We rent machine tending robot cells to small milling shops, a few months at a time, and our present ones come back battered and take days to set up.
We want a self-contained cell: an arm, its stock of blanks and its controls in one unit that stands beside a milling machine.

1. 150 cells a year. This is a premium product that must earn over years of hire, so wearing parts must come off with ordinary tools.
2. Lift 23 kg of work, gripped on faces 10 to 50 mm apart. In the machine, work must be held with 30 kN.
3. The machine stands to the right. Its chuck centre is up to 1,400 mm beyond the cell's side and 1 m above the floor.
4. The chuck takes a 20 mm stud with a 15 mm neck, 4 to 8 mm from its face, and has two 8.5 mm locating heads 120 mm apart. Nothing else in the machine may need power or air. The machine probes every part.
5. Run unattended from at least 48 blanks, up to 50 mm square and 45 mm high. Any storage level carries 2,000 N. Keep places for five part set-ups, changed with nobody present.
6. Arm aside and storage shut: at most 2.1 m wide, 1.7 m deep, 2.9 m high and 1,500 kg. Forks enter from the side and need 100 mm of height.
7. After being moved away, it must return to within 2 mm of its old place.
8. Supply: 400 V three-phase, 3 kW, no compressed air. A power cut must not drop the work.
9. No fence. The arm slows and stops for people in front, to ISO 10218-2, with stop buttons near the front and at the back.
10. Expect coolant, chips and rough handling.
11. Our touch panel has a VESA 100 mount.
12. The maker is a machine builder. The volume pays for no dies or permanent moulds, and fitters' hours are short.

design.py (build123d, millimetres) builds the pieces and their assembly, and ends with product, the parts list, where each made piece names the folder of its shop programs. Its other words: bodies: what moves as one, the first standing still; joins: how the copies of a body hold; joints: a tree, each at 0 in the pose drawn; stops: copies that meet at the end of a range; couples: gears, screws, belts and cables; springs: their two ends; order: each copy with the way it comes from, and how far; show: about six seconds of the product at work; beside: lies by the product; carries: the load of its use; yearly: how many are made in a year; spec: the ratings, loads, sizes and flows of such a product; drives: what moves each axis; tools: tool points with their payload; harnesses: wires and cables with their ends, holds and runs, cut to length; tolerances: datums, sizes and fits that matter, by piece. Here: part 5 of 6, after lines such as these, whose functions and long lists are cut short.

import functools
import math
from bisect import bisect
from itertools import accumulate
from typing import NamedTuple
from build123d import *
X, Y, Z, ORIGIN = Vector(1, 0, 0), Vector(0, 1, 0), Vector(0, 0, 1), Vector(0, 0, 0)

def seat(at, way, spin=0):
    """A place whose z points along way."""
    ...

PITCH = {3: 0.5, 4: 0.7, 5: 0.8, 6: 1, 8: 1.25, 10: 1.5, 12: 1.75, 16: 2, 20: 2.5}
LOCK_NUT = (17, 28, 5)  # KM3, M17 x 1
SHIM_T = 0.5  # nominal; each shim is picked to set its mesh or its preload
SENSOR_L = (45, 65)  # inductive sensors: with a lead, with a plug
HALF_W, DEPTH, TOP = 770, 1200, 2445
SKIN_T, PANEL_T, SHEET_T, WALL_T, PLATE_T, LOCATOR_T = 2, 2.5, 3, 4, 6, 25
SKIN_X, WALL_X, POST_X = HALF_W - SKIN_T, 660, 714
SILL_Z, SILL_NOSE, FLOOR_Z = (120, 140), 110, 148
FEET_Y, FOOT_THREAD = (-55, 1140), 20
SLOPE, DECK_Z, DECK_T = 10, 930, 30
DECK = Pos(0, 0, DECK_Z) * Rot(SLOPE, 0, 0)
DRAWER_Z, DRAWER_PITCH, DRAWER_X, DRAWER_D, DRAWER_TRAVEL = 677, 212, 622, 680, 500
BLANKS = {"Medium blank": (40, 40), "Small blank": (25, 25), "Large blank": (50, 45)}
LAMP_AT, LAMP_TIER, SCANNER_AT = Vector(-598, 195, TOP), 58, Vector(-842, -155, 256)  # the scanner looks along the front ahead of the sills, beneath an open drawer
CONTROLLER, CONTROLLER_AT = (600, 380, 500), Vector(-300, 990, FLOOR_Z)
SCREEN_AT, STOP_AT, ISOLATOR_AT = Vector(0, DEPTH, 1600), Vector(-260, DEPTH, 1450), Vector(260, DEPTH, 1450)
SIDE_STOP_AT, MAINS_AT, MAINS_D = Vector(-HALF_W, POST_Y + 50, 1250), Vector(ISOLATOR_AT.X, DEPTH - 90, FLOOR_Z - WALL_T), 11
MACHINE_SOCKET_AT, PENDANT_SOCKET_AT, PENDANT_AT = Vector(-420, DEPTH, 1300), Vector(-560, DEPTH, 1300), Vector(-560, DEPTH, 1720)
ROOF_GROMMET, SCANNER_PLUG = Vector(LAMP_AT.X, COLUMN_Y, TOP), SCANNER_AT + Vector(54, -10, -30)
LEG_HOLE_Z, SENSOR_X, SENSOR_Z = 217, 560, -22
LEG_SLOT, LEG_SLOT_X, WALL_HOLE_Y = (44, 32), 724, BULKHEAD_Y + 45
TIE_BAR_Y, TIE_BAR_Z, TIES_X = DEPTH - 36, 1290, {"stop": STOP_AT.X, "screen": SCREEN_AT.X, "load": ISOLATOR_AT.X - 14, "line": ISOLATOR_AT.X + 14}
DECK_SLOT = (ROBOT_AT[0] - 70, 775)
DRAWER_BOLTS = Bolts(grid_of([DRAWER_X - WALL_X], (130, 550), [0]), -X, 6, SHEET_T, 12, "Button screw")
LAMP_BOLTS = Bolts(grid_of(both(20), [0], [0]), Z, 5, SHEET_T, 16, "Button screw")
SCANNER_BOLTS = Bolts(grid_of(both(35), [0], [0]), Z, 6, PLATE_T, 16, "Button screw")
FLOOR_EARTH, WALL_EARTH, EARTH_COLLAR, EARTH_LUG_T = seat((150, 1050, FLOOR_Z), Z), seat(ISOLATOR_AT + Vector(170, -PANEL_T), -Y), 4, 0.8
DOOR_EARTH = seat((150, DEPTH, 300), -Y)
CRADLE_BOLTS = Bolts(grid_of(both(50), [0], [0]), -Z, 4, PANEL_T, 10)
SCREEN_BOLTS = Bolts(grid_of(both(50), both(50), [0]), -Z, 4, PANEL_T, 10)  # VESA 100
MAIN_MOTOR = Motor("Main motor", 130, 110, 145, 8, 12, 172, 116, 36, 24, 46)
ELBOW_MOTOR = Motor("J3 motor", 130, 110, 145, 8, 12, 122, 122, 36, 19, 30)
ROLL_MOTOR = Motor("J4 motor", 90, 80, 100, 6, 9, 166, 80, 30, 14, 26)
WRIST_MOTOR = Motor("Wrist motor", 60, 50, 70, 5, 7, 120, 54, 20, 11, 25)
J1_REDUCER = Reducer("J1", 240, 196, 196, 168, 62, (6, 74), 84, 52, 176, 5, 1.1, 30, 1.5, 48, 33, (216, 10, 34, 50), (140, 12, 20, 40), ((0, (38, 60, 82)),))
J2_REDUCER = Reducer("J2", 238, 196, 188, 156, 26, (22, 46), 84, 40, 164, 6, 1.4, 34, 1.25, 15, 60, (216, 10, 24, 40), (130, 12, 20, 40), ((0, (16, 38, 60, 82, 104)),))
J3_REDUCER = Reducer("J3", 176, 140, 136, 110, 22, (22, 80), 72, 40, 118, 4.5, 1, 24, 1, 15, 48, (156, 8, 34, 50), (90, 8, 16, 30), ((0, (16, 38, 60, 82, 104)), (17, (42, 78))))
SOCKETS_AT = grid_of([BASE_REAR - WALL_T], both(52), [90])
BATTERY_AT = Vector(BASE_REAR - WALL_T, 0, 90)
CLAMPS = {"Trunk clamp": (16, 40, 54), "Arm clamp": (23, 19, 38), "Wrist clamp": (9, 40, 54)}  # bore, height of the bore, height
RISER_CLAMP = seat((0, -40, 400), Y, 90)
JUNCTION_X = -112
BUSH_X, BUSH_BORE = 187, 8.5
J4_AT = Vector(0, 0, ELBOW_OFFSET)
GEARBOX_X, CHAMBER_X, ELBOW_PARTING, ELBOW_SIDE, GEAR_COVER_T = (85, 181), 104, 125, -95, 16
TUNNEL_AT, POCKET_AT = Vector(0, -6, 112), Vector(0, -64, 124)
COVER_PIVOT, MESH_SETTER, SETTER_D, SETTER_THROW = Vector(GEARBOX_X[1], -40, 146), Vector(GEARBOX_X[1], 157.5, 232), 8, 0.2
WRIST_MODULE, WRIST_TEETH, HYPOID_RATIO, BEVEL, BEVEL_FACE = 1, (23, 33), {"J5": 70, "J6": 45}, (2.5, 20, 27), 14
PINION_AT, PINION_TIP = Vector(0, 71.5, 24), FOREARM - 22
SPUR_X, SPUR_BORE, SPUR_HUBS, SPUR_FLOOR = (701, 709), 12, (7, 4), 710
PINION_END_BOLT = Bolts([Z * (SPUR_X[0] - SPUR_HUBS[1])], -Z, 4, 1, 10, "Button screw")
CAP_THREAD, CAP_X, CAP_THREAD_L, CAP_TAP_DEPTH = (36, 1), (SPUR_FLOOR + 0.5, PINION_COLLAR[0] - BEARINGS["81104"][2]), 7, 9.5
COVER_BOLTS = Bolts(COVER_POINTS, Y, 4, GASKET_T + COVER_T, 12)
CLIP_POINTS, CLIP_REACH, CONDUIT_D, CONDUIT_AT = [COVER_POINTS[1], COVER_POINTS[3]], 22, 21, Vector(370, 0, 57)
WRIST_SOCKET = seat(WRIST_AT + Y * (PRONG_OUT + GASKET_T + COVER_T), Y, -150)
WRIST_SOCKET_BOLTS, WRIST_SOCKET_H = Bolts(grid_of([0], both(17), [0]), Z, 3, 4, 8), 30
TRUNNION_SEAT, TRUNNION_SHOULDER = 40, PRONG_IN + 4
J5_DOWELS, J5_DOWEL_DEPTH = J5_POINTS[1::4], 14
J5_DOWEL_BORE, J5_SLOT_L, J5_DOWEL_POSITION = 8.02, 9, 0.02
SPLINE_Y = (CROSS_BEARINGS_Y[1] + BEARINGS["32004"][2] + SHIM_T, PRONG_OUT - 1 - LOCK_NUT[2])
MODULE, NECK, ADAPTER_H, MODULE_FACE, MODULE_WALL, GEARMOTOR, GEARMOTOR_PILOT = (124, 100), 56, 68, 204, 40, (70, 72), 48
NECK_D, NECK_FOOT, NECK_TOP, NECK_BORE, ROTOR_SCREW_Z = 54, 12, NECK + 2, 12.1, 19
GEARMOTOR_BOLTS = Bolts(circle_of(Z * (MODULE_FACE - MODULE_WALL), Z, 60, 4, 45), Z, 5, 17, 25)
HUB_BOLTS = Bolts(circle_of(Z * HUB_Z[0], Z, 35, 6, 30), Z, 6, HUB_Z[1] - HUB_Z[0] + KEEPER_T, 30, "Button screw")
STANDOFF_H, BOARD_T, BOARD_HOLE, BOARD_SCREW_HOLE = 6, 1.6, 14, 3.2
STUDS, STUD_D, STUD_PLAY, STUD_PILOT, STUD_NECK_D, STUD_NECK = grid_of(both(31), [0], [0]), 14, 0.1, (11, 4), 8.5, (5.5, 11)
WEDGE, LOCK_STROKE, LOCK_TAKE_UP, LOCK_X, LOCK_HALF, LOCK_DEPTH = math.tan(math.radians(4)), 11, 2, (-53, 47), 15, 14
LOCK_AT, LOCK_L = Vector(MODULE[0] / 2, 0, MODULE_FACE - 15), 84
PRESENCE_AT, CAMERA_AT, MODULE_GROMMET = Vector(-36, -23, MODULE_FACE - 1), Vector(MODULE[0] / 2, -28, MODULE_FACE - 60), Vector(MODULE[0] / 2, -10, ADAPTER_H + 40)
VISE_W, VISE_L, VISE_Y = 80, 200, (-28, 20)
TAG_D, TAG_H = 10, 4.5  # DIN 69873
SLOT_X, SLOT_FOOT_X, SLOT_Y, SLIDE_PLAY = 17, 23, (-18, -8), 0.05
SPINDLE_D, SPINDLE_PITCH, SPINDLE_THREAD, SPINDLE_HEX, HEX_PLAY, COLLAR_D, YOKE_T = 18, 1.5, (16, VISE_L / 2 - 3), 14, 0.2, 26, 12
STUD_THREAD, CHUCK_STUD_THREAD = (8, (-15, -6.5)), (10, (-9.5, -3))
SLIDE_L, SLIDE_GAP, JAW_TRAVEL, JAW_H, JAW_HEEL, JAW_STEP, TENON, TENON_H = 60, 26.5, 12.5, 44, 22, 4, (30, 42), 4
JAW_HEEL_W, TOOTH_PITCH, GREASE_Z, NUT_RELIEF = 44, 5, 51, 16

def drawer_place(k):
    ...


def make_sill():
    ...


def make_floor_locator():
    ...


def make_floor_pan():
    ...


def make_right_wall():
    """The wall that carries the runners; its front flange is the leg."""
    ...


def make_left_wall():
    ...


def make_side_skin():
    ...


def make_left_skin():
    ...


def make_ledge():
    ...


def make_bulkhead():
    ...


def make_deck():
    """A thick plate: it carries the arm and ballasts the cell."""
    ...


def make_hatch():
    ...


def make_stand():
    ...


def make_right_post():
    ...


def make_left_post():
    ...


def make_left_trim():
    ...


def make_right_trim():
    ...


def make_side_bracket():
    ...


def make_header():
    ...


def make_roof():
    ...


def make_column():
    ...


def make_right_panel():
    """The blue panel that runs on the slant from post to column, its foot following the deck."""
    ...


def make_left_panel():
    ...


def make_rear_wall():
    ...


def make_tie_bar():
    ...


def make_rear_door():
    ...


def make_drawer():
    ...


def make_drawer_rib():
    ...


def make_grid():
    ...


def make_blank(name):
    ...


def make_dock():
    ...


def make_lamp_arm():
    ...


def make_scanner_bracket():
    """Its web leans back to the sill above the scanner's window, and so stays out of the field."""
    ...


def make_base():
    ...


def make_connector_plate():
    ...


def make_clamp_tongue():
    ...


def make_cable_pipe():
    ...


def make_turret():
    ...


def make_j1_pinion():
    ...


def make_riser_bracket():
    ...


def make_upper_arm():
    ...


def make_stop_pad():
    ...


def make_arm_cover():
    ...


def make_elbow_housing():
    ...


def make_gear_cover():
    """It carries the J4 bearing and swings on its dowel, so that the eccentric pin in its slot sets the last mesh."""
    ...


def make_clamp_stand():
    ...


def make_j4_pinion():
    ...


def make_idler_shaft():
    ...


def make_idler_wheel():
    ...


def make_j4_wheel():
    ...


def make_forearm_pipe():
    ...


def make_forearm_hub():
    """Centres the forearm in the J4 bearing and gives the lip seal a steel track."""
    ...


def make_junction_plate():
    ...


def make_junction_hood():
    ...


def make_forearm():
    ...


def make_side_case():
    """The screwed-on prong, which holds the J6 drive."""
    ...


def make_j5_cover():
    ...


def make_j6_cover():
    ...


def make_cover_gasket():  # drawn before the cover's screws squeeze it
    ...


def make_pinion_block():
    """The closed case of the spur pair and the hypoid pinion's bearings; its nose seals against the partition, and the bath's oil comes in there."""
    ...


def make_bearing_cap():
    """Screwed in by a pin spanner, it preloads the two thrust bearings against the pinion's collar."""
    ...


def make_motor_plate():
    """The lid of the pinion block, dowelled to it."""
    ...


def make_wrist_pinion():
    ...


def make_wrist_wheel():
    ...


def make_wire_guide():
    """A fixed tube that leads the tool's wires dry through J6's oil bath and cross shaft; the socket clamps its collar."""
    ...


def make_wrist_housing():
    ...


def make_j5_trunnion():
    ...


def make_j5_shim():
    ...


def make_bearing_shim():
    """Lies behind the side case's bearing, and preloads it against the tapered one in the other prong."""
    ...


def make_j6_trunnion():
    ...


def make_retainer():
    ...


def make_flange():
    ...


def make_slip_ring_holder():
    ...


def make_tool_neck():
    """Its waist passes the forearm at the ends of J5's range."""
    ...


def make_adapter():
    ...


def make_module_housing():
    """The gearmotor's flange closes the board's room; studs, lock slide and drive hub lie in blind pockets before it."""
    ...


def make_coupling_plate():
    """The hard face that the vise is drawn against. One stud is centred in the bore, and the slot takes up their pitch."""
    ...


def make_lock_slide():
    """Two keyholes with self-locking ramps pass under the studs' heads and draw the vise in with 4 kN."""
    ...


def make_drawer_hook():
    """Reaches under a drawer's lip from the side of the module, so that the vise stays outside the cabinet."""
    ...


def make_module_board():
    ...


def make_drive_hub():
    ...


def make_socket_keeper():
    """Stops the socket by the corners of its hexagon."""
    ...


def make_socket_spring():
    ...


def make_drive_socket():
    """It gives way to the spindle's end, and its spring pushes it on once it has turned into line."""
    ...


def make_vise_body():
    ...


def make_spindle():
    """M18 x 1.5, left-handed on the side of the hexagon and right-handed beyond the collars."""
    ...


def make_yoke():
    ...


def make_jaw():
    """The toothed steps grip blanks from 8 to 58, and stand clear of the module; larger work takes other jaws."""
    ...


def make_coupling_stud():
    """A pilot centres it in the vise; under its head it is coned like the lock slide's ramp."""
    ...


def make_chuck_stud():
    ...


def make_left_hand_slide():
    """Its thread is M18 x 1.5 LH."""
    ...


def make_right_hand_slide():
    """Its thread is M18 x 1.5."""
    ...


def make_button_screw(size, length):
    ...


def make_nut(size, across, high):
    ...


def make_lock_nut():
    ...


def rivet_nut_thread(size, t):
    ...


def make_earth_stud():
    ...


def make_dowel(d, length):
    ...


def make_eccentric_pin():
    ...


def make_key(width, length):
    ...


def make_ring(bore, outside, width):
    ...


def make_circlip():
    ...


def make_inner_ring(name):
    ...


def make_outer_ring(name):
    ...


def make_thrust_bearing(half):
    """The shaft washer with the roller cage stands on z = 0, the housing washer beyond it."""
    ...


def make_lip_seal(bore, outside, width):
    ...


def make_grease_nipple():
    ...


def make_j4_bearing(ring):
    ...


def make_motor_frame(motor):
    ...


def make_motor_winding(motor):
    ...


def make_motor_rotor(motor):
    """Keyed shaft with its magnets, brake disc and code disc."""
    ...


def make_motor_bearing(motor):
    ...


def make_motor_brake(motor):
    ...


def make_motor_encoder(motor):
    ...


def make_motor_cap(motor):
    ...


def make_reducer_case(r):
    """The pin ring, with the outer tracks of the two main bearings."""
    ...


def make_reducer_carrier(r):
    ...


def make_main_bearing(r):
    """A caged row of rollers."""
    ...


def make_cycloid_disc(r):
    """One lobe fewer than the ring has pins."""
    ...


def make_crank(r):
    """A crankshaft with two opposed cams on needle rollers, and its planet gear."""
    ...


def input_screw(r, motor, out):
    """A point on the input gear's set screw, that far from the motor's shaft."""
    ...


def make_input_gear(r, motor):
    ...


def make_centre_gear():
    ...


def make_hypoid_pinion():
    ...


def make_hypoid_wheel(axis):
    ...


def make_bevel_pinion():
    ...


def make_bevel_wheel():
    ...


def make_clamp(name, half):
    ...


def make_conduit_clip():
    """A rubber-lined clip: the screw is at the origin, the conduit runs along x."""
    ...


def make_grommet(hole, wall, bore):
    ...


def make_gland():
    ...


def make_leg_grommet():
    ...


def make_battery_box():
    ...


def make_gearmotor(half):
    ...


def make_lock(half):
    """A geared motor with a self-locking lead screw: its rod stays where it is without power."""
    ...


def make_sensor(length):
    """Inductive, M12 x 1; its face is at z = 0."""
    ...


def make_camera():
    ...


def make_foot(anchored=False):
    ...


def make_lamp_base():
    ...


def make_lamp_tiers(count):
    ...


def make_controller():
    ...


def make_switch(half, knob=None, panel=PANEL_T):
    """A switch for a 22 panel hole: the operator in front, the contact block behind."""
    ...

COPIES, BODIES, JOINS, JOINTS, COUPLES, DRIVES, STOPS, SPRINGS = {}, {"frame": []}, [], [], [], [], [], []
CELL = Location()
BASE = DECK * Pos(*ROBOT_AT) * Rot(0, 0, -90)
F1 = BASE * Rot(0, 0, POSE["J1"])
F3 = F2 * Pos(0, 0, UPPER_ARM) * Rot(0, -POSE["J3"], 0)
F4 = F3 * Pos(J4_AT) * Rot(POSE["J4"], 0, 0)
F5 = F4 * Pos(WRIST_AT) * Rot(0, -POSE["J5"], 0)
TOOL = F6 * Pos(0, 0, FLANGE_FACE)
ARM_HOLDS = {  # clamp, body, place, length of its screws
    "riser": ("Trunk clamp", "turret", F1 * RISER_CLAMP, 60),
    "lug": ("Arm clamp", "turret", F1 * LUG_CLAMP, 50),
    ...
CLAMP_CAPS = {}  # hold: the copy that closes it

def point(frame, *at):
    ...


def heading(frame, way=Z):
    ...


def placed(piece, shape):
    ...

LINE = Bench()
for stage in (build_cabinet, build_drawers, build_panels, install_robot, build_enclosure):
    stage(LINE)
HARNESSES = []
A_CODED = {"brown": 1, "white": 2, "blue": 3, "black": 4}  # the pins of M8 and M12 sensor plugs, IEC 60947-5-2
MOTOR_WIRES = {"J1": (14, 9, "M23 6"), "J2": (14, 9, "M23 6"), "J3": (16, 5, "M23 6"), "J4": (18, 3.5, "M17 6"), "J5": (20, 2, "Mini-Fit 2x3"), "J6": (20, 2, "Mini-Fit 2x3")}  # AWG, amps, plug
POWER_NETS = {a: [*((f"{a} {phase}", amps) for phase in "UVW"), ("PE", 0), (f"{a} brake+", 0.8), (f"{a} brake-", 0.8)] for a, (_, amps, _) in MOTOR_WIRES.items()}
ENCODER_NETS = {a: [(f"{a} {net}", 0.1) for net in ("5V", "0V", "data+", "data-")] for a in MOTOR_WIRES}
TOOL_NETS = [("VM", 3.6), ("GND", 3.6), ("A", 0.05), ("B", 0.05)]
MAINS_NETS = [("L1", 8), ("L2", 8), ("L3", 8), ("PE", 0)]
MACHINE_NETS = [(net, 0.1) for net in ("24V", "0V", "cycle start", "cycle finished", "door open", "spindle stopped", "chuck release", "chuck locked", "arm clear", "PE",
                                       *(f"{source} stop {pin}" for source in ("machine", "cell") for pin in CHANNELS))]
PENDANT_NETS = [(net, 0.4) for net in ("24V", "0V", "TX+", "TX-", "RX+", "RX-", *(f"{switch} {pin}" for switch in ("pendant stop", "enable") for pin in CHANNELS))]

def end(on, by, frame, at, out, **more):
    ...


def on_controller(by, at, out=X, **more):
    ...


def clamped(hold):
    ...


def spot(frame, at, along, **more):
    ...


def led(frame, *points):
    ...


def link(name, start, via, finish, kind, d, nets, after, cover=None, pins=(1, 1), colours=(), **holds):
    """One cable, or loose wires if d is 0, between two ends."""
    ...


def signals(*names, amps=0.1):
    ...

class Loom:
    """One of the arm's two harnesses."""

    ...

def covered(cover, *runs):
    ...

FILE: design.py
def junction_plugs(way, mate):
    """The plug pairs under the elbow's hood, where the two harnesses part."""
    return {name: end("Junction plate-1", plug, F3, (JUNCTION_X - PLATE_T - half, y, TUNNEL_AT.Z), way, row=heading(F3, X), mates=f"{mate}.{name}", after=CLAMP_CAPS["box"])
            for name, plug, half, y in (("wrist power", "Mini-Fit 2x6", 13.5, 27), ("wrist signal", "Micro-Fit 2x7", 11.5, 42))}


def wire_arm():
    sockets = {name: end("Connector plate-1", "heavy-duty 42", BASE, at + X * 10, X, drawn=f"Panel socket-{k}", amps=16, row=heading(BASE), keyed="pins or sockets", fitted_in_place=True, after="@connector panel")
               for k, (name, at) in enumerate(zip(("power", "signal"), SOCKETS_AT), 1)}
    loom = Loom(**sockets, **junction_plugs(-Z, "Forearm"), battery=end("Battery box-1", "JST XH 2", BASE, BATTERY_AT, X, row=heading(BASE), after="@connector panel"))
    for k, axis in enumerate(MOTOR_WIRES):
        if k < 4:
            loom.motor_plugs(axis)
        power, signal, slot = (f"{axis}M", f"{axis}P", 0) if k < 4 else ("wrist power", "wrist signal", k - 4)
        loom.power(axis, "power", power, 6 * k + 1, 6 * slot + 1)
        loom.bus(ENCODER_NETS[axis], "signal", signal, 4 * k + 1, 4 * slot + 1)
    loom.bus(TOOL_NETS, "signal", "wrist signal", 25, 9)
    loom.backup(("battery", 1), *((f"J{k}P", 5) for k in range(1, 5)), ("wrist signal", 13))
    for name, frame, way, row in (("J1M", F1, X, Z), ("J1P", F1, X, Z), ("J2M", F1, -Y, Z), ("J2P", F1, -Z, Y), ("J3M", F3, Z, Y), ("J3P", F3, Z, Y)):  # angled plugs
        loom.ends[name] |= {"exit": heading(frame, way), "row": heading(frame, row)}
    holds = {hold: clamped(hold) for hold in ARM_HOLDS if hold != "box"}
    holds["fork"] = spot(F1, Z * (RISER_CLAMP.position.Z + 22), Z)
    holds |= {"tunnel": spot(F3, TUNNEL_AT + X * 60, X), "entry": spot(F3, TUNNEL_AT + X * (JUNCTION_X - PLATE_T / 2), X, by="Junction grommet-1", after="Junction grommet-1")}
    runs = [
        ["power", 150, "base"],
        ["signal", 150, "base"],
        ["battery", 140, "base"],
        *covered("braid", ["base", 420, *led(BASE, (-30, 0, 104), (0, 0, 190), (0, 0, 300)), "riser"]),
        *covered("sleeve",
                 ["fork", 220, *led(F1, (8, 50, 500)), "J1M"],
                 ["fork", 225, *led(F1, (-5, 35, 520)), "J1P"],
                 ["fork", 240, *led(F1, (15, 45, 475)), "J2M"],
                 ["fork", 335, *led(F1, (25, 55, 485), (55, 185, 445)), "J2P"],
                 ["tunnel", 375, *led(F3, (-5, 50, 122), (10, 130, 128), (70, 168, 108)), "J3M"],
                 ["tunnel", 375, *led(F3, (5, 50, 135), (20, 140, 138), (70, 198, 100)), "J3P"],
                 ["tunnel", 160, "J4M"],
                 ["tunnel", 215, *led(F3, (-60, -5, 135)), "J4P"],
                 ["tunnel", 185, "entry"]),
        ["riser", 22, "fork"],
        *covered("conduit 17", ["fork", 705, *led(F1, (-8, 62, 492), (-55, 116, 435), (-155, 95, 385), (-205, 0, 370), (-160, -90, 358)), "lug"]),
        *covered("grey conduit 17",
                 ["lug", 715, *led(F1, (45, -195, 300), (125, -235, 315), (150, -255, 410), (178, -222, 530)), "low", 383, "high"],
                 ["high", 770, *led(F3, (-10, -185, 35), (70, -250, 5), (170, -255, 45), (240, -188, 100)), "stand", 234, *led(F3, (234, -22, 116), TUNNEL_AT + X * 190), "tunnel"]),
        ["entry", 135, *led(F3, (JUNCTION_X - 24, -10, 85), (JUNCTION_X - 24, 12, 56)), "wrist power"],
        ["entry", 170, *led(F3, (JUNCTION_X - 36, -10, 85), (JUNCTION_X - 30, 24, 50)), "wrist signal"],
    ]
    loom.lay("Arm", "Wrist clamp base-1", holds, runs)


def wire_forearm():
    loom = Loom(**junction_plugs(Z, "Arm"), tool=end("Wrist socket-1", "M12 power 4", F4 * WRIST_SOCKET, (20, 0, 15), X, fitted_in_place=True, after="Wrist socket-1"))
    for k, axis in enumerate(("J5", "J6")):
        loom.motor_plugs(axis)
        loom.power(axis, "wrist power", f"{axis}M", 6 * k + 1, 1)
        loom.bus(ENCODER_NETS[axis], "wrist signal", f"{axis}P", 4 * k + 1, 1)
    loom.bus(TOOL_NETS, "wrist signal", "tool", 9, 1)
    loom.backup(("wrist signal", 13), ("J5P", 5), ("J6P", 5))
    holds = {
        "box": clamped("box"),
        "bush": spot(F4, X * BUSH_X, X, by="Cable bush-1", after="Cable bush-1"),
        "bay": spot(F4, X * 400, X),
        "grommet": spot(F4, CONDUIT_AT - Z * 5, Z, by="Forearm grommet-1"),
        "conduit": spot(F4, CONDUIT_AT + Z * 9, Z),
    }
    for k, p in enumerate(CLIP_POINTS, 1):
        holds[f"clip{k}"] = spot(F4, p + Vector(0, COVER_BOLTS.grip + CONDUIT_D / 2 + 1, CLIP_REACH), X, by=f"Conduit clip-{k}", after=f"Conduit clip-{k}")
    runs = [
        ["wrist power", 75, "box"],
        ["wrist signal", 85, "box"],
        *covered("braid", ["box", 505, *led(F3, J4_AT + X * JUNCTION_X, J4_AT + X * GEARBOX_X[0]), "bush"]),
        *covered("ties", ["bush", 220, "bay"]),
        *(["bay", 150, plug] for plug in ("J5M", "J5P", "J6M", "J6P")),
        ["bush", 220, *led(F4, (335, 0, 8)), "grommet", 14, "conduit"],
        *covered("conduit 15", ["conduit", 310, *led(F4, (395, 47, 118), (470, 121, 95)), "clip1", 116, "clip2", 116, "tool"]),
    ]
    loom.lay("Forearm", "@J4 bearing unit", holds, runs)


def wire_tool():
    def header(reference, **more):
        return {"board": "Module board-1", "ref": reference, **more}

    rear, after = MODULE_FACE - MODULE_WALL - GEARMOTOR[1], "Module board-1"
    inside = TOOL * Pos(0, 0, ADAPTER_H)
    inward = led(TOOL, MODULE_GROMMET + X * 14, MODULE_GROMMET - X * 6)
    link("Wrist", end("Wrist socket-1", "spring", F4 * WRIST_SOCKET, Z * 18, -Z, pitch=1.6, after="Wrist socket-1"), [20, "bush", 131, *led(F5, Y * 60, Y * 12, (3, 2, 0), X * 20)],
         end("Slip ring stator-1", "lead", F5, X * 40, -X, pitch=1.6), "AWG20 PTFE", 0, TOOL_NETS, "Wire bush-1", "twisted",
         bush=spot(F4 * WRIST_SOCKET, Z * -4, Z, by="Wire bush-1"))
    link("Slip ring", end("Slip ring rotor-1", "lead", TOOL, Z * (ROTOR_SCREW_Z + 6), Z, pitch=1.6), [140, *led(inside, Z * 8, (-12, 0, 17), (-38, -10, 19), (-44, -11, 38))], header("J1", fitted_in_place=True), "AWG20 PTFE", 0, TOOL_NETS, after)
    link("Gearmotor", end("Gearmotor case-1", "lead", TOOL, (-GEARMOTOR[0] / 2, 0, rear + 50), -X), [110, *led(inside, (-46, 14, 70))], header("J2"), "AWG20 silicone", 0, TOOL_NETS, after)
    link("Vise sensor", end("Proximity sensor-1", "lead", TOOL, PRESENCE_AT - Z * SENSOR_L[0], -Z), [130, *led(inside, (-28, -36, 55))], header("J4"), "AWG26", 0, signals("+24V", "GND", "PRESENT"), after)
    link("Lock", end("Lock actuator-1", "M8 6", TOOL, LOCK_AT + Vector(LOCK_L - 12, 0, -14), -Z, after="@module"), [150, *inward], header("J3", fitted_in_place=True), "0.25 cable", 4.2,
         [*signals("M1", "M2", amps=1), *signals("+5V", "GND", "ENC_A", "ENC_B")], after)
    link("Camera", end("Camera-1", "M8 4", TOOL, CAMERA_AT + X * 25, X, after="@module"), [210, *led(inside, (160, -20, 70)), *inward], header("J5"), "0.14 cable", 3.8,
         signals("+24V", "GND", "A", "B"), after, "green sleeve", pins=(A_CODED, 1))


def wire_cell():
    def tied(name, d):
        return spot(CELL, (TIES_X[name], TIE_BAR_Y - d / 2 - 0.2, TIE_BAR_Z), Z, tie="Tie bar-1")

    def earth(name, source, stud, place, length, step):
        ring = end(stud, "ring M6", place, Z * EARTH_COLLAR, -X, row=heading(place))
        HARNESSES.append({"name": name, "after": step, "ends": {"a": source, "b": ring}, "runs": [["a", length, "b"]], "wires": [["PE", "a.1", "b.1", "4 mm2 green-yellow"]]})

    (w, d, h), after = CONTROLLER, "@operator wall"
    trunks = [("Robot power", "2.5 cable", 24, 775, sum(POWER_NETS.values(), [])), ("Robot signals", "0.75 screened cable", 16, 835, [*sum(ENCODER_NETS.values(), []), *TOOL_NETS])]
    for k, (name, kind, size, length, nets) in enumerate(trunks):
        way = led(DECK, (DECK_SLOT[0] + 50 * k, DECK_SLOT[1] + 10, -150), (DECK_SLOT[0] + 50 * k, DECK_SLOT[1], -DECK_T / 2))
        socket = end(f"Panel socket-{k + 1}", "heavy-duty 42", BASE, SOCKETS_AT[k] - X * 24, -X, amps=16, row=heading(BASE), keyed="pins or sockets")
        link(name, on_controller("heavy-duty 42", (w / 2, 80 * k - 120, h - 80), amps=16, row=[0, 0, 1]), [length, *way], socket, kind, size, nets, "Controller-1")
    for k, length in enumerate((675, 635, 620)):
        sensor = end(f"Drawer sensor-{k + 1}", "M12 4", drawer_place(k), (SENSOR_X, DRAWER_D + 2 + SENSOR_L[1], SENSOR_Z), Y, keyed="length and label")
        link(f"Drawer {k + 1}", on_controller("M12 4", (w / 2, -80, 280 - 100 * k)), [length], sensor, "0.34 cable", 4.5, signals("24V", "0V", f"drawer {k + 1} shut"), "Controller-1",
             pins=(A_CODED, A_CODED), colours=("brown", "blue", "black"))
    way = led(CELL, (-600, WALL_HOLE_Y - 5, LEG_HOLE_Z), (-WALL_X, WALL_HOLE_Y, LEG_HOLE_Z), (-LEG_SLOT_X, 700, LEG_HOLE_Z), (-LEG_SLOT_X, 0, LEG_HOLE_Z))
    link("Scanner", on_controller("M12 8", (-150, -d / 2, LEG_HOLE_Z - FLOOR_Z), -Y, exit=[-1, 0, 0]), [1225, *way], end("Scanner body-1", "M12 8", CELL, SCANNER_PLUG, X),
         "0.25 cable", 6, signals("24V", "0V", "OSSD 1", "OSSD 2", "warning", "reset", amps=0.35), "Controller-1")
    link("Lamp", on_controller("M12 4", (20 - w / 2, 30 - d / 2, h), Z, fitted_in_place=True), [1810, "roof", 690, *led(Pos(LAMP_AT), (0, 595, 26), (0, 520, 5), (0, 120, 5), (0, 28, 26))], end("Lamp base-1", "lead", CELL, LAMP_AT, Z),
         "0.34 cable", 6, signals("0V", "green", "amber", "red"), "Controller-1", roof=spot(CELL, ROOF_GROMMET - Z * SHEET_T / 2, Z, by="Roof grommet-1"))
    link("Touchscreen", on_controller("M12 8", (250, 60, h), Z), [645, "bar", 365], end("Touchscreen-1", "M12 8", CELL, SCREEN_AT, -Y), "0.34 screened cable", 7, signals("24V", "0V", "TX+", "TX-", "RX+", "RX-", amps=1), after,
         bar=tied("screen", 7))
    link("Stop button", on_controller("M12 4", (40, 60, h), Z), [640, "bar", 195], end("Stop contacts-1", "ferrule", CELL, STOP_AT - Y * 52, -Y, row=[1, 0, 0], pitch=8), "0.5 cable", 6, signals("stop 11", "stop 12", "stop 21", "stop 22"), after,
         bar=tied("stop", 6))
    link("Side stop button", on_controller("M12 4", (20 - w / 2, -100, h), Z), [965, *led(CELL, (-700, 800, 1150), (-742, 600, SIDE_STOP_AT.Z))],
         end("Side stop contacts-1", "ferrule", CELL, SIDE_STOP_AT + Vector(30, 22), Y, row=[0, 0, 1], pitch=8), "0.5 cable", 6, signals("side 11", "side 12", "side 21", "side 22"), "Controller-1")
    link("Machine interface", on_controller("M23 19", (-120, 60, h), Z), [720], end("Rear wall-1", "heavy-duty 42", CELL, MACHINE_SOCKET_AT - Y * 10, -Y, drawn="Panel socket-3", row=[0, 0, 1], fitted_in_place=True),
         "0.34 cable", 10, MACHINE_NETS, after)
    link("Pendant socket", on_controller("M23 19", (-240, 60, h), Z), [720], end("Rear wall-1", "M23 26", CELL, PENDANT_SOCKET_AT - Y * 10, -Y, drawn="Round socket-1", fitted_in_place=True),
         "0.25 screened cable", 8, PENDANT_NETS, after)
    link("Pendant", end("Round socket-1", "M23 26", CELL, PENDANT_SOCKET_AT + Y * 18, Y, exit=[0, 0, -1]), [1525, *led(Pos(PENDANT_SOCKET_AT), (0, 60, -400), (-70, 50, -520), (-140, 45, -400), (-90, 40, 100))],
         end("Teach pendant-1", "lead", seat(PENDANT_AT, Y), (0, 54, 36), Y), "0.25 screened cable", 8, PENDANT_NETS, "Teach pendant-1")
    line, load = (end("Isolator contacts-1", "ferrule", CELL, ISOLATOR_AT + Vector(0, y, -22), -Z, row=[1, 0, 0], pitch=9) for y in (-26, -44))
    link("Controller supply", on_controller("M23 4", (w / 2, 130, h - 80)), [860, "bar", 138], load, "2.5 cable", 11, [(f"{net} switched" if amps else net, amps) for net, amps in MAINS_NETS], after,
         bar=tied("load", 11))
    link("Mains", {"by": "open", "at": [MAINS_AT.X, DEPTH + 60, 30], "out": [0, -1, 0]}, [210, "grip", 1195, "bar", 140], line, "2.5 cable", MAINS_D, MAINS_NETS, after,
         grip=spot(CELL, MAINS_AT - Z * 8, Z, by="Mains gland-1"), bar=tied("line", MAINS_D))
    earth("Door earth", on_controller("ferrule", (w / 2, 120, 60)), "Earth stud-3", DOOR_EARTH, 420, "Controller-1")
    earth("Carcass earth", on_controller("ferrule", (w / 2, 60, 60)), "Earth stud-1", FLOOR_EARTH, 155, "Controller-1")
    earth("Wall earth", end("Isolator contacts-1", "ferrule", CELL, ISOLATOR_AT + Vector(22, -35), X), "Earth stud-2", WALL_EARTH, 145, "Isolator contacts-1")


wire_arm()
wire_forearm()
wire_tool()
wire_cell()

# ================================================================ what each piece is
YELLOW, WHITE, BLUE, GREY = "#f0c814 paint", "#ecece6 paint", "#12348c paint", "#55585c paint"
MADE = {
    ("mild steel S235", WHITE): ["Floor pan", "Sill", "Left wall", "Right wall", "Bulkhead", "Deck", "Stand", "Ledge", "Roof", "Drawer", "Drawer rib", "Tie bar", "Left trim", "Side bracket", "Scanner bracket"],
    ("steel DC01", WHITE): ["Side skin", "Left skin", "Left post", "Right post", "Column", "Header", "Hatch", "Rear wall", "Rear door"],
    ("steel DC01", BLUE): ["Left panel", "Right panel"],
    ("mild steel S235", BLUE): ["Right trim"],
    ("mild steel S235", "zinc steel"): ["Floor locator"],
    ("mild steel S235", "black paint"): ["Lamp arm"],
    ("mild steel S235", GREY): ["Connector plate", "Clamp tongue"],
    ("mild steel S235", YELLOW): ["Riser bracket", "Junction plate"],
    ("steel DC01", YELLOW): ["Arm cover"],
    ("stainless steel 304", "stainless steel"): ["Grid", "J5 shim", "Bearing shim", "Drawer hook", "Socket spring"],
    ("cast iron", GREY): ["Base"],
    ("cast iron", YELLOW): ["Turret"],
    ("aluminium A356", YELLOW): ["Upper arm", "Elbow housing", "Junction hood", "Forearm", "Side case", "Wrist housing"],
    ("aluminium 6061-T6", YELLOW): ["Gear cover", "Clamp stand", "J5 cover", "J6 cover", "Retainer"],
    ("aluminium 6061-T6", "aluminium"): ["Pinion block", "Motor plate", "Wire guide", "Slip ring holder", "Tool neck", "Adapter", "Module housing"],
    ("case-hardening steel 16MnCr5", "steel"): ["J1 pinion", "J4 pinion", "Idler shaft", "Idler wheel", "J4 wheel", "Wrist pinion", "Wrist wheel"],
    ("alloy steel 42CrMo4", "steel"): ["Flange", "Drive hub", "Drive socket", "Coupling plate", "Lock slide", "Spindle", "Coupling stud", "Chuck stud", "Left hand slide", "Right hand slide", "Yoke"],
    ("steel C45", "steel"): ["Cable pipe", "Forearm pipe", "Forearm hub", "Bearing cap", "J5 trunnion", "J6 trunnion"],
    ("alloy steel 42CrMo4", "blackened steel"): ["Vise body", "Jaw"],
    ("steel C45", "blackened steel"): ["Stop pad"],
    ("spring steel", "blackened steel"): ["Socket keeper"],
    ("acetal (POM)", "black plastic"): ["Dock"],
    ("rubber NBR", "black rubber"): ["Cover gasket"],
    ("FR4", "green"): ["Module board"],
}
PIECES = {name: {"folder": name.lower().replace(" ", "_"), "material": material, "finish": finish} for (material, finish), names in MADE.items() for name in names}


def bought(piece, name, finish, grams, material="steel", **more):
    PIECES[piece] = {"bought": name, "finish": finish, "material": material, "grams": round(grams, 1), **more}


def thread(d, start, end, male=False, pitch=0):
    return {"male": male, "d": d, "pitch": pitch or PITCH[d], "from": list(start), "to": list(end)}


def lock_nut_thread(z, male=False):
    return thread(LOCK_NUT[0], Z * z, Z * (z + LOCK_NUT[2]), male, 1)


def threads_of(*patterns):
    return [thread(b.size, p, p - b.way * math.ceil(b.length - b.grip + 1.6 * PITCH[b.size])) for b in patterns for p in b.points]


for name, (side, high) in BLANKS.items():
    bought(name, f"sawn workpiece {side}x{side}x{high}", "aluminium", 0.0027 * side * side * high, "aluminium", prop=True)
for hand in ("Left", "Right"):
    PIECES[f"{hand} hand slide"]["threads"] = [thread(SPINDLE_D, Z * NUT_RELIEF, Z * SLIDE_L, pitch=SPINDLE_PITCH) | {"left": hand == "Left"}]
PIECES["Spindle"]["threads"] = [thread(SPINDLE_D, *(Z * s * z for z in SPINDLE_THREAD), True, SPINDLE_PITCH) | {"left": s < 0} for s in (-1, 1)]
PIECES["Vise body"]["threads"] = [*(thread(8, p + Z * (STUD_PILOT[1] + 0.5), p + Z * 17) for p in STUDS), thread(10, (0, VISE_Y[0], VISE_L / 2), (0, SLOT_Y[0], VISE_L / 2))]
PIECES["Bearing cap"]["threads"] = [thread(CAP_THREAD[0], Z * CAP_X[0], Z * (CAP_X[0] + CAP_THREAD_L), True, CAP_THREAD[1])]
PIECES["Pinion block"]["threads"] = [thread(CAP_THREAD[0], PINION_AT + X * SPUR_FLOOR, PINION_AT + X * (SPUR_FLOOR + CAP_TAP_DEPTH), pitch=CAP_THREAD[1])]
for name, (d, span) in (("Coupling stud", STUD_THREAD), ("Chuck stud", CHUCK_STUD_THREAD)):
    PIECES[name]["threads"] = [thread(d, Z * span[1], Z * span[0], True)]

STANDARDS = {"Screw": "ISO4762", "Button screw": "ISO7380", "Set screw": "ISO4026", "Nut": "ISO4032", "Washer": "ISO7089", "Dowel": "ISO2338", "O ring": "ORING"}
for name in COPIES:
    kind, _, size = name.rpartition(" ")
    if kind in STANDARDS:
        PIECES[name] = {"bought": f"{STANDARDS[kind]} {size}"}
    elif kind.startswith("Rivet nut"):
        d = int(kind.split()[2][1:])
        far, near = rivet_nut_thread(d, float(size))
        bought(name, f"flush rivet nut M{d}, knurled, for sheet {size}", "zinc steel", d**3 / 100, threads=[thread(d, Z * near, Z * far)], set=True)
    elif kind == "Lip seal":
        bore, outside, width = map(int, size.split("x"))
        bought(name, f"radial shaft seal {size} NBR", "black rubber", (outside**2 - bore**2) * width / 1500, "rubber NBR")
for ring, share in (("inner", 0.35), ("outer", 0.65)):
    bought(f"Bearing 30202 {ring}", "tapered roller bearing 30202 15x35x11.75", "steel", 55 * share)
    bought(f"Bearing 30203 {ring}", "tapered roller bearing 30203 17x40x13.25", "steel", 79 * share)
    bought(f"Bearing 32004 {ring}", "tapered roller bearing 32004 20x42x15", "steel", 98 * share)
    bought(f"Bearing 32910 {ring}", "tapered roller bearing 32910 50x72x15, 35 kN dynamic, 53 kN static", "steel", 190 * share)
    bought(f"Bearing 81104 {ring}", "cylindrical roller thrust bearing 81104 20x35x10, 25 kN dynamic, 53 kN static", "steel", 37 * (1 - share))
    bought(f"Bearing 6910 {ring}", "ball bearing 6910 50x72x12", "steel", 132 * share)
    bought(f"Bearing 6811 {ring}", "ball bearing 6811 55x72x9", "steel", 83 * share)
    bought(f"Bearing RA6008 {ring}", "crossed roller bearing RA6008 60x76x8", "steel", 90 * share)
    bought(f"J4 bearing {ring}", "crossed roller bearing RU124 80x165x22", "steel", 2600 * share)

MOTOR_PARTS = {"frame": ("black paint", 0.306), "winding": ("copper", 0.32), "rotor": ("steel", 0.22), "bearing": ("steel", 0.006), "brake": ("zinc steel", 0.11), "encoder": ("green plastic", 0.006), "cap": ("#c81e28 plastic", 0.02)}
for motor, rating, grams in ((MAIN_MOTOR, "2.7 kW 12 N m 5000 rpm", 13500), (ELBOW_MOTOR, "1.5 kW 6 N m 5000 rpm", 9000), (ROLL_MOTOR, "1 kW 4 N m 5000 rpm", 5300), (WRIST_MOTOR, "0.6 kW 1.9 N m 6000 rpm", 1500)):
    for part, (finish, share) in MOTOR_PARTS.items():
        bought(f"{motor.name} {part}", f"AC servo motor 200 V {rating}, flange {motor.square}, with shaft seal, 24 V brake and absolute encoder", finish, share * grams)

for reducer, rating, grams in ((J1_REDUCER, "hollow, 980 N m", 19500), (J2_REDUCER, "1600 N m", 19000), (J3_REDUCER, "600 N m", 10500)):
    axis, name = reducer.name, f"cycloidal reducer {reducer.ratio:g}:1, {rating}"
    bought(f"{axis} reducer case", name, "blackened steel", 0.42 * grams)
    bought(f"{axis} reducer carrier", name, "steel", 0.27 * grams, threads=threads_of(reducer.carrier_bolts()))
    bought(f"{axis} reducer seal", name, "black rubber", 0.0015 * grams, "rubber NBR")
    bought(f"{axis} main bearing", name, "steel", 0.009 * grams)
    bought(f"{axis} crankshaft", name, "steel", 0.025 * grams)
    bought(f"{axis} cycloid disc", name, "steel", 0.07 * grams)
    bought(*(("J1 centre gear", name, "steel", 2300) if axis == "J1" else (f"{axis} input gear", name, "steel", 0.012 * grams)))
for reducer, motor in ((J2_REDUCER, MAIN_MOTOR), (J3_REDUCER, ELBOW_MOTOR)):
    PIECES[f"{reducer.name} input gear"]["threads"] = [thread(5, input_screw(reducer, motor, 7), input_screw(reducer, motor, 0))]

for axis, ratio in HYPOID_RATIO.items():
    bought(f"{axis} hypoid pinion", f"hypoid reducer set {ratio}:1, hardened and lapped", "steel", 240, threads=threads_of(PINION_END_BOLT))
    bought(f"{axis} hypoid wheel", f"hypoid reducer set {ratio}:1, hardened and lapped", "steel", 750 if axis == "J5" else 520)
for piece, grams in (("Bevel pinion", 205), ("Bevel wheel", 380)):
    bought(piece, f"bevel gear reducer set {BEVEL[2]}:{BEVEL[1]}, module {BEVEL[0]}, face {BEVEL_FACE}, case-hardened and lapped", "steel", grams)
PIECES["Bevel pinion"]["threads"] = [lock_nut_thread(SPLINE_Y[1], True)]
for name, (bore, centre, height) in CLAMPS.items():
    for half, grams in (("base", centre), ("cap", height - centre)):
        bought(f"{name} {half}", f"{half} of a two-part cable clamp {bore}", "black plastic", grams, "PP")
for piece, grams in (("Runner rail", 3100), ("Runner slide", 6900)):
    bought(piece, "heavy telescopic slide 120x38x680, 250 kg a pair, with detents", "blackened steel", grams)
PIECES["Runner slide"]["threads"] = threads_of(DRAWER_BOLTS)
for name, unit, finish in (("Stop", "emergency stop switch, two NC contacts, 24 V 2 A", "red plastic"), ("Isolator", "lockable isolator switch, 3 poles and PE, 400 V, tripping at 16 A", "red plastic")):
    bought(f"{name} knob", unit, finish, 50, "PA6")
    bought(f"{name} contacts", unit, "grey plastic", 90, "PA6")
PIECES["Side stop contacts"] = PIECES["Stop contacts"]
TOWER_LAMP, SCANNER = "LED signal tower, three tiers, 24 V 3 W", "safety laser scanner 24 V 8 W, two OSSD outputs"
SPINDLE_DRIVE = "servo gearmotor 24 V 300 W 0.6 N m 4800 rpm with its own drive and encoder, RS-485, sealed planetary gearbox 80:1"
LOCK, SLIP_RING = "linear actuator 24 V 24 W, 1100 N, with encoder and self-locking lead screw", "capsule slip ring, 4 ways, 10 A"
bought("Lamp base", TOWER_LAMP, "black plastic", 90, "PC", threads=threads_of(LAMP_BOLTS))
bought("Lamp green tier", TOWER_LAMP, "#30f090 plastic", 70, "PC")
bought("Lamp clear tiers", TOWER_LAMP, "clear", 140, "PC")
bought("Scanner body", SCANNER, "#f5d000 paint", 1000, "aluminium", threads=threads_of(SCANNER_BOLTS))
bought("Scanner window", SCANNER, "black plastic", 200, "PC")
bought("Gearmotor case", SPINDLE_DRIVE, "black paint", 1100, threads=threads_of(GEARMOTOR_BOLTS))
bought("Gearmotor output", SPINDLE_DRIVE, "steel", 200, threads=threads_of(HUB_BOLTS))
bought("Lock actuator", LOCK, "black paint", 210)
bought("Lock rod", LOCK, "steel", 20, threads=[thread(5, Z * (LOCK_X[1] - LOCK_AT.X), Z * (LOCK_X[1] - LOCK_AT.X - 6), True)])
bought("Slip ring stator", SLIP_RING, "black plastic", 25, "PC")
bought("Slip ring rotor", SLIP_RING, "black plastic", 10, "PC")
bought("Controller", "robot controller 400 V 3 kW with six-axis amplifier, safety board and fused 24 V 20 A supply", "#c9c9c2 paint", 120000)
bought("Touchscreen", "touch panel 15 inch 24 V 25 W, VESA 100", "dark grey plastic", 4200, "aluminium", threads=threads_of(SCREEN_BOLTS))
for piece, extra, grams in (("Levelling foot", "", 2400), ("Anchor foot", " and a lug for an M12 floor anchor", 2600)):
    bought(piece, f"levelling foot M20, 80 non-slip pad, 20 kN, with its own height screw{extra}", "blackened steel", grams, threads=[thread(FOOT_THREAD, Z * SILL_Z[0], Z * SILL_Z[1], True)])
bought("Stand cap", "ribbed tube insert 120x80", "black plastic", 70, "HDPE")
bought("Proximity sensor", "inductive sensor M12x1 24 V PNP", "chrome", 25, threads=[thread(12, ORIGIN, Z * -SENSOR_L[0], True, 1)])
bought("Drawer sensor", "inductive sensor M12x1 24 V PNP, long barrel with M12 plug", "chrome", 30, threads=[thread(12, ORIGIN, Z * -SENSOR_L[1], True, 1)])
bought("Camera", "smart camera with laser pointer 24 V 3 W", "black plastic", 70, "aluminium")
bought("Panel socket", "heavy-duty panel socket, 42 poles, 500 V 16 A", "grey paint", 220, "aluminium")
bought("Round socket", "circular panel socket M23, 26 poles, 250 V 7.5 A", "chrome", 60, "brass")
bought("Teach pendant", "teach pendant 24 V 10 W with emergency stop and three-position enabling switch", "dark grey plastic", 1000, "ABS")
bought("Pendant cradle", "wall cradle for the teach pendant", "black plastic", 350, "ABS", threads=threads_of(CRADLE_BOLTS))
bought("Mains gland", "cable gland M20x1.5 with strain relief", "grey plastic", 12, "PA6", threads=[thread(20, ORIGIN, Z * -10, True, 1.5)])
bought("Gland nut", "gland lock nut M20x1.5", "grey plastic", 2, "PA6", threads=[thread(20, ORIGIN, Z * 5, pitch=1.5)])
bought("Battery box", "encoder battery box 6 V with four cells", "black plastic", 350, "ABS")
bought("Wrist socket", "angled M12 power flange socket with spring terminals, 4 poles, 12 A", "black plastic", 35, "PA6", threads=[thread(20, Z * WRIST_SOCKET_H, Z * (WRIST_SOCKET_H - 7), pitch=1.5)])
bought("Socket cap", "blanking plug M20x1.5 with its seal", "black plastic", 3, "PA6", threads=[thread(20, ORIGIN, Z * -5, True, 1.5)])
bought("Needle bearing NK2020", "needle roller bearing NK20/20 20x28x20", "steel", 34)
bought("Needle bearing HK1512", "drawn cup needle roller bearing HK1512 15x21x12", "steel", 11)
for size in ("20x28", "25x35"):
    bought(f"Shim ring {size}", f"shim ring DIN 988 {size}x{SHIM_T}", "steel", 1.5)
bought("Wheel washer", "shaft end washer 4.3x16x1", "zinc steel", 1.5)
bought("Conduit clip", "rubber-lined clip DIN 3016 21", "black rubber", 14)
bought("Grease nipple", "grease nipple DIN 71412 A M6", "zinc steel", 3, threads=[thread(6, ORIGIN, Z * -5.5, True)])
bought("Standoff", "hexagon spacer M3x6, male and female", "brass", 1, "brass", threads=[thread(3, ORIGIN, Z * -5, True), thread(3, Z * STANDOFF_H, Z * 0.6)])

for size, grams in (("4x4x10", 1.1), ("5x5x12", 2.1)):
    bought(f"Key {size}", f"parallel key DIN 6885 A {size}", "steel", grams)
bought("End washer", "washer ISO 7093 6.4x18x1.6", "zinc steel", 3)
bought("Eccentric pin", f"eccentric locating pin 6/{SETTER_D}, throw {SETTER_THROW}, hardened", "steel", 8)
bought("Circlip", "circlip DIN 471 55x2", "blackened steel", 11)
bought("Earth stud", "earthing weld stud M6x14 with collar", "copper", 8, threads=[thread(6, Z * EARTH_COLLAR, Z * 18, True)])
bought("Earth lock washer", "serrated lock washer DIN 6798 A 6.4", "zinc steel", 0.3)
bought("Lock nut", "shaft lock nut DIN 981 KM3 M17x1", "steel", 13, threads=[lock_nut_thread(0)])
bought("Sensor nut", "thin nut M12x1", "chrome", 4, "brass", threads=[thread(12, ORIGIN, Z * 4, pitch=1)])
bought("Sealing cap", "sealing end cap VK 35x7 NBR", "black rubber", 5, "rubber NBR")
bought("Wall grommet", "cable grommet for a 40 hole", "black rubber", 6, "rubber NBR")
bought("Junction grommet", "slit cable grommet for a 40 hole", "black rubber", 12, "rubber NBR")
bought("Leg grommet", "oval cable grommet 44x32", "black rubber", 4, "rubber NBR")
bought("Cable bush", f"slit cable bush {BUSH_BORE}x66x20", "black rubber", 75, "rubber NBR")
bought("Wire bush", "slit cable bush 3x8x6", "black rubber", 0.2, "rubber NBR")
bought("Data tag", "RFID tag 10x4.5", "black plastic", 0.6, "PA6")
for piece in ("Forearm grommet", "Module grommet", "Roof grommet"):
    bought(piece, f"cable grommet for a 16 hole, {piece.split()[0].lower()} wall", "black rubber", 2, "rubber NBR")

# J5's two dowels share its torque, so their holes are held to a close position
J5_DOWEL_HOLES = {
    "Wrist housing": [point(Pos(p), Y * J5_DOWEL_DEPTH / 2) for p in J5_DOWELS],
    "J5 trunnion": [point(seat(ORIGIN, -Y).inverse(), p.X, -TRUNNION_SHOULDER, p.Z) for p in J5_DOWELS],
}
TOLERANCES = {piece: {"features": [{"at": at, "position": J5_DOWEL_POSITION} for at in spots]} for piece, spots in J5_DOWEL_HOLES.items()}

if __name__ == "__main__":
    assembly = Compound(children=[
        *placed("Floor pan", make_floor_pan()),  # Floor pan
        *placed("Left wall", make_left_wall()),  # Left wall
        *placed("Right wall", make_right_wall()),  # Right wall
        *placed("Sill", make_sill()),  # Sill
        *placed("Bulkhead", make_bulkhead()),  # Bulkhead
        *placed("Deck", make_deck()),  # Deck
        *placed("Stand", make_stand()),  # Stand
        *placed("Left skin", make_left_skin()),  # Left skin
        *placed("Ledge", make_ledge()),  # Ledge
        *placed("Left post", make_left_post()),  # Left post
        *placed("Side skin", make_side_skin()),  # Side skin
        *placed("Right post", make_right_post()),  # Right post
        *placed("Column", make_column()),  # Column
        *placed("Header", make_header()),  # Header
        *placed("Roof", make_roof()),  # Roof
        *placed("Floor locator", make_floor_locator()),  # Floor locator
        *placed("Hatch", make_hatch()),  # Hatch
        *placed("Drawer", make_drawer()),  # Drawer
        *placed("Drawer rib", make_drawer_rib()),  # Drawer rib
        *placed("Grid", make_grid()),  # Grid
        *placed("Left panel", make_left_panel()),  # Left panel
        *placed("Left trim", make_left_trim()),  # Left trim
        *placed("Right panel", make_right_panel()),  # Right panel
        *placed("Right trim", make_right_trim()),  # Right trim
        *placed("Turret", make_turret()),  # Turret
        *placed("Base", make_base()),  # Base
        *placed("Cable pipe", make_cable_pipe()),  # Cable pipe
        *placed("Riser bracket", make_riser_bracket()),  # Riser bracket
        *placed("J1 pinion", make_j1_pinion()),  # J1 pinion
        *placed("Upper arm", make_upper_arm()),  # Upper arm
        *placed("Stop pad", make_stop_pad()),  # Stop pad
        *placed("Elbow housing", make_elbow_housing()),  # Elbow housing
        *placed("Idler shaft", make_idler_shaft()),  # Idler shaft
        *placed("Idler wheel", make_idler_wheel()),  # Idler wheel
        *placed("J4 pinion", make_j4_pinion()),  # J4 pinion
        *placed("Junction plate", make_junction_plate()),  # Junction plate
        *placed("Forearm", make_forearm()),  # Forearm
        *placed("Wrist housing", make_wrist_housing()),  # Wrist housing
        *placed("Slip ring holder", make_slip_ring_holder()),  # Slip ring holder
        *placed("J6 trunnion", make_j6_trunnion()),  # J6 trunnion
        *placed("Flange", make_flange()),  # Flange
        *placed("Retainer", make_retainer()),  # Retainer
        *placed("J5 trunnion", make_j5_trunnion()),  # J5 trunnion
        *placed("Side case", make_side_case()),  # Side case
        *placed("Pinion block", make_pinion_block()),  # Pinion block
        *placed("Bearing cap", make_bearing_cap()),  # Bearing cap
        *placed("Wrist wheel", make_wrist_wheel()),  # Wrist wheel
        *placed("Motor plate", make_motor_plate()),  # Motor plate
        *placed("Wrist pinion", make_wrist_pinion()),  # Wrist pinion
        *placed("Bearing shim", make_bearing_shim()),  # Bearing shim
        *placed("J5 shim", make_j5_shim()),  # J5 shim
        *placed("Gear cover", make_gear_cover()),  # Gear cover
        *placed("Forearm hub", make_forearm_hub()),  # Forearm hub
        *placed("J4 wheel", make_j4_wheel()),  # J4 wheel
        *placed("Forearm pipe", make_forearm_pipe()),  # Forearm pipe
        *placed("Clamp stand", make_clamp_stand()),  # Clamp stand
        *placed("Connector plate", make_connector_plate()),  # Connector plate
        *placed("Clamp tongue", make_clamp_tongue()),  # Clamp tongue
        *placed("Arm cover", make_arm_cover()),  # Arm cover
        *placed("Junction hood", make_junction_hood()),  # Junction hood
        *placed("Cover gasket", make_cover_gasket()),  # Cover gasket
        *placed("J5 cover", make_j5_cover()),  # J5 cover
        *placed("J6 cover", make_j6_cover()),  # J6 cover
        *placed("Wire guide", make_wire_guide()),  # Wire guide
        *placed("Tool neck", make_tool_neck()),  # Tool neck
        *placed("Adapter", make_adapter()),  # Adapter
        *placed("Module board", make_module_board()),  # Module board
        *placed("Module housing", make_module_housing()),  # Module housing
        *placed("Drive hub", make_drive_hub()),  # Drive hub
        *placed("Socket spring", make_socket_spring()),  # Socket spring
        *placed("Drive socket", make_drive_socket()),  # Drive socket
        *placed("Socket keeper", make_socket_keeper()),  # Socket keeper
        *placed("Lock slide", make_lock_slide()),  # Lock slide
        *placed("Coupling plate", make_coupling_plate()),  # Coupling plate
        *placed("Drawer hook", make_drawer_hook()),  # Drawer hook
        *placed("Vise body", make_vise_body()),  # Vise body
        *placed("Spindle", make_spindle()),  # Spindle
        *placed("Left hand slide", make_left_hand_slide()),  # Left hand slide
        *placed("Right hand slide", make_right_hand_slide()),  # Right hand slide
        *placed("Yoke", make_yoke()),  # Yoke
        *placed("Jaw", make_jaw()),  # Jaw
        *placed("Coupling stud", make_coupling_stud()),  # Coupling stud
        *placed("Chuck stud", make_chuck_stud()),  # Chuck stud
        *placed("Side bracket", make_side_bracket()),  # Side bracket
        *placed("Dock", make_dock()),  # Dock
        *placed("Lamp arm", make_lamp_arm()),  # Lamp arm
        *placed("Scanner bracket", make_scanner_bracket()),  # Scanner bracket
        *placed("Rear wall", make_rear_wall()),  # Rear wall
        *placed("Tie bar", make_tie_bar()),  # Tie bar
        *placed("Rear door", make_rear_door()),  # Rear door
        *placed("Anchor foot", make_foot(anchored=True)),  # Anchor foot
        *placed("Arm clamp base", make_clamp("Arm clamp", "base")),  # Arm clamp base
        *placed("Arm clamp cap", make_clamp("Arm clamp", "cap")),  # Arm clamp cap
        *placed("Battery box", make_battery_box()),  # Battery box
        *placed("Bearing 30202 inner", make_inner_ring("30202")),  # Bearing 30202 inner
        *placed("Bearing 30202 outer", make_outer_ring("30202")),  # Bearing 30202 outer
        *placed("Bearing 30203 inner", make_inner_ring("30203")),  # Bearing 30203 inner
        *placed("Bearing 30203 outer", make_outer_ring("30203")),  # Bearing 30203 outer
        *placed("Bearing 32004 inner", make_inner_ring("32004")),  # Bearing 32004 inner
        *placed("Bearing 32004 outer", make_outer_ring("32004")),  # Bearing 32004 outer
        *placed("Bearing 32910 inner", make_inner_ring("32910")),  # Bearing 32910 inner
        *placed("Bearing 32910 outer", make_outer_ring("32910")),  # Bearing 32910 outer
        *placed("Bearing 6811 inner", make_inner_ring("6811")),  # Bearing 6811 inner
        *placed("Bearing 6811 outer", make_outer_ring("6811")),  # Bearing 6811 outer
        *placed("Bearing 6910 inner", make_inner_ring("6910")),  # Bearing 6910 inner
        *placed("Bearing 6910 outer", make_outer_ring("6910")),  # Bearing 6910 outer
        *placed("Bearing 81104 inner", make_thrust_bearing("inner")),  # Bearing 81104 inner
        *placed("Bearing 81104 outer", make_thrust_bearing("outer")),  # Bearing 81104 outer
        *placed("Bearing RA6008 inner", make_inner_ring("RA6008")),  # Bearing RA6008 inner
        *placed("Bearing RA6008 outer", make_outer_ring("RA6008")),  # Bearing RA6008 outer
        *placed("Bevel pinion", make_bevel_pinion()),  # Bevel pinion
        *placed("Bevel wheel", make_bevel_wheel()),  # Bevel wheel
        *placed("Button screw M4x10", make_button_screw(4, 10)),  # Button screw M4x10
        *placed("Button screw M5x10", make_button_screw(5, 10)),  # Button screw M5x10
        *placed("Button screw M5x12", make_button_screw(5, 12)),  # Button screw M5x12
        *placed("Button screw M5x16", make_button_screw(5, 16)),  # Button screw M5x16
        *placed("Button screw M6x12", make_button_screw(6, 12)),  # Button screw M6x12
        *placed("Button screw M6x16", make_button_screw(6, 16)),  # Button screw M6x16
        *placed("Button screw M6x30", make_button_screw(6, 30)),  # Button screw M6x30
        *placed("Cable bush", make_ring(BUSH_BORE, 66.6, 20)),  # Cable bush
        *placed("Camera", make_camera()),  # Camera
        *placed("Circlip", make_circlip()),  # Circlip
        *placed("Conduit clip", make_conduit_clip()),  # Conduit clip
        *placed("Controller", make_controller()),  # Controller
        *placed("Data tag", make_dowel(TAG_D, TAG_H)),  # Data tag
        *placed("Dowel 10x30", make_dowel(10, 30)),  # Dowel 10x30
        *placed("Dowel 4x12", make_dowel(4, 12)),  # Dowel 4x12
        *placed("Dowel 5x12", make_dowel(5, 12)),  # Dowel 5x12
        *placed("Dowel 5x8", make_dowel(5, 8)),  # Dowel 5x8
        *placed("Dowel 6x16", make_dowel(6, 16)),  # Dowel 6x16
        *placed("Dowel 8x40", make_dowel(8, 40)),  # Dowel 8x40
        *placed("Dowel 8x50", make_dowel(8, 50)),  # Dowel 8x50
        *placed("Drawer sensor", make_sensor(SENSOR_L[1])),  # Drawer sensor
        *placed("Earth lock washer", make_ring(6.4, 11, 0.7)),  # Earth lock washer
        *placed("Earth stud", make_earth_stud()),  # Earth stud
        *placed("Eccentric pin", make_eccentric_pin()),  # Eccentric pin
        *placed("End washer", make_ring(6.4, 18, 1.6)),  # End washer
        *placed("Forearm grommet", make_grommet(16, 10, 6)),  # Forearm grommet
        *placed("Gearmotor case", make_gearmotor("case")),  # Gearmotor case
        *placed("Gearmotor output", make_gearmotor("output")),  # Gearmotor output
        *placed("Gland nut", make_nut(20, 24, 5)),  # Gland nut
        *placed("Grease nipple", make_grease_nipple()),  # Grease nipple
        *placed("Isolator contacts", make_switch("block")),  # Isolator contacts
        *placed("Isolator knob", make_switch("operator", "handle")),  # Isolator knob
        *placed("J1 centre gear", make_centre_gear()),  # J1 centre gear
        *placed("J1 crankshaft", make_crank(J1_REDUCER)),  # J1 crankshaft
        *placed("J1 cycloid disc", make_cycloid_disc(J1_REDUCER)),  # J1 cycloid disc
        *placed("J1 main bearing", make_main_bearing(J1_REDUCER)),  # J1 main bearing
        *placed("J1 reducer carrier", make_reducer_carrier(J1_REDUCER)),  # J1 reducer carrier
        *placed("J1 reducer case", make_reducer_case(J1_REDUCER)),  # J1 reducer case
        *placed("J1 reducer seal", make_lip_seal(J1_REDUCER.carrier, J1_REDUCER.carrier + 14, 7)),  # J1 reducer seal
        *placed("J2 crankshaft", make_crank(J2_REDUCER)),  # J2 crankshaft
        *placed("J2 cycloid disc", make_cycloid_disc(J2_REDUCER)),  # J2 cycloid disc
        *placed("J2 input gear", make_input_gear(J2_REDUCER, MAIN_MOTOR)),  # J2 input gear
        *placed("J2 main bearing", make_main_bearing(J2_REDUCER)),  # J2 main bearing
        *placed("J2 reducer carrier", make_reducer_carrier(J2_REDUCER)),  # J2 reducer carrier
        *placed("J2 reducer case", make_reducer_case(J2_REDUCER)),  # J2 reducer case
        *placed("J2 reducer seal", make_lip_seal(J2_REDUCER.carrier, J2_REDUCER.carrier + 14, 7)),  # J2 reducer seal
        *placed("J3 crankshaft", make_crank(J3_REDUCER)),  # J3 crankshaft
        *placed("J3 cycloid disc", make_cycloid_disc(J3_REDUCER)),  # J3 cycloid disc
        *placed("J3 input gear", make_input_gear(J3_REDUCER, ELBOW_MOTOR)),  # J3 input gear
        *placed("J3 main bearing", make_main_bearing(J3_REDUCER)),  # J3 main bearing
        *placed("J3 motor bearing", make_motor_bearing(ELBOW_MOTOR)),  # J3 motor bearing
        *placed("J3 motor brake", make_motor_brake(ELBOW_MOTOR)),  # J3 motor brake
        *placed("J3 motor cap", make_motor_cap(ELBOW_MOTOR)),  # J3 motor cap
        *placed("J3 motor encoder", make_motor_encoder(ELBOW_MOTOR)),  # J3 motor encoder
        *placed("J3 motor frame", make_motor_frame(ELBOW_MOTOR)),  # J3 motor frame
        *placed("J3 motor rotor", make_motor_rotor(ELBOW_MOTOR)),  # J3 motor rotor
        *placed("J3 motor winding", make_motor_winding(ELBOW_MOTOR)),  # J3 motor winding
        *placed("J3 reducer carrier", make_reducer_carrier(J3_REDUCER)),  # J3 reducer carrier
        *placed("J3 reducer case", make_reducer_case(J3_REDUCER)),  # J3 reducer case
        *placed("J3 reducer seal", make_lip_seal(J3_REDUCER.carrier, J3_REDUCER.carrier + 14, 7)),  # J3 reducer seal
        *placed("J4 bearing inner", make_j4_bearing("inner")),  # J4 bearing inner
        *placed("J4 bearing outer", make_j4_bearing("outer")),  # J4 bearing outer
        *placed("J4 motor bearing", make_motor_bearing(ROLL_MOTOR)),  # J4 motor bearing
        *placed("J4 motor brake", make_motor_brake(ROLL_MOTOR)),  # J4 motor brake
        *placed("J4 motor cap", make_motor_cap(ROLL_MOTOR)),  # J4 motor cap
        *placed("J4 motor encoder", make_motor_encoder(ROLL_MOTOR)),  # J4 motor encoder
        *placed("J4 motor frame", make_motor_frame(ROLL_MOTOR)),  # J4 motor frame
        *placed("J4 motor rotor", make_motor_rotor(ROLL_MOTOR)),  # J4 motor rotor
        *placed("J4 motor winding", make_motor_winding(ROLL_MOTOR)),  # J4 motor winding
        *placed("J5 hypoid pinion", make_hypoid_pinion()),  # J5 hypoid pinion
        *placed("J5 hypoid wheel", make_hypoid_wheel("J5")),  # J5 hypoid wheel
        *placed("J6 hypoid pinion", make_hypoid_pinion()),  # J6 hypoid pinion
        *placed("J6 hypoid wheel", make_hypoid_wheel("J6")),  # J6 hypoid wheel
        *placed("Junction grommet", make_grommet(40, PLATE_T, 9)),  # Junction grommet
        *placed("Key 4x4x10", make_key(4, 10)),  # Key 4x4x10
        *placed("Key 5x5x12", make_key(5, 12)),  # Key 5x5x12
        *placed("Lamp base", make_lamp_base()),  # Lamp base
        *placed("Lamp clear tiers", make_lamp_tiers(2)),  # Lamp clear tiers
        *placed("Lamp green tier", make_lamp_tiers(1)),  # Lamp green tier
        *placed("Large blank", make_blank("Large blank")),  # Large blank
        *placed("Leg grommet", make_leg_grommet()),  # Leg grommet
        *placed("Levelling foot", make_foot()),  # Levelling foot
        *placed("Lip seal 10x14x3", make_lip_seal(10, 14, 3)),  # Lip seal 10x14x3
        *placed("Lip seal 115x130x12", make_lip_seal(115, 130, 12)),  # Lip seal 115x130x12
        *placed("Lip seal 28x50x7", make_lip_seal(28, 50, 7)),  # Lip seal 28x50x7
        *placed("Lip seal 55x72x4", make_lip_seal(55, 72, 4)),  # Lip seal 55x72x4
        *placed("Lip seal 55x72x8", make_lip_seal(55, 72, 8)),  # Lip seal 55x72x8
        *placed("Lip seal 55x75x8", make_lip_seal(55, 75, 8)),  # Lip seal 55x75x8
        *placed("Lip seal 65x72x4", make_lip_seal(65, 72, 4)),  # Lip seal 65x72x4
        *placed("Lock actuator", make_lock("case")),  # Lock actuator
        *placed("Lock nut", make_lock_nut()),  # Lock nut
        *placed("Lock rod", make_lock("rod")),  # Lock rod
        *placed("Main motor bearing", make_motor_bearing(MAIN_MOTOR)),  # Main motor bearing
        *placed("Main motor brake", make_motor_brake(MAIN_MOTOR)),  # Main motor brake
        *placed("Main motor cap", make_motor_cap(MAIN_MOTOR)),  # Main motor cap
        *placed("Main motor encoder", make_motor_encoder(MAIN_MOTOR)),  # Main motor encoder
        *placed("Main motor frame", make_motor_frame(MAIN_MOTOR)),  # Main motor frame
        *placed("Main motor rotor", make_motor_rotor(MAIN_MOTOR)),  # Main motor rotor
        *placed("Main motor winding", make_motor_winding(MAIN_MOTOR)),  # Main motor winding
        *placed("Mains gland", make_gland()),  # Mains gland
        *placed("Medium blank", make_blank("Medium blank")),  # Medium blank
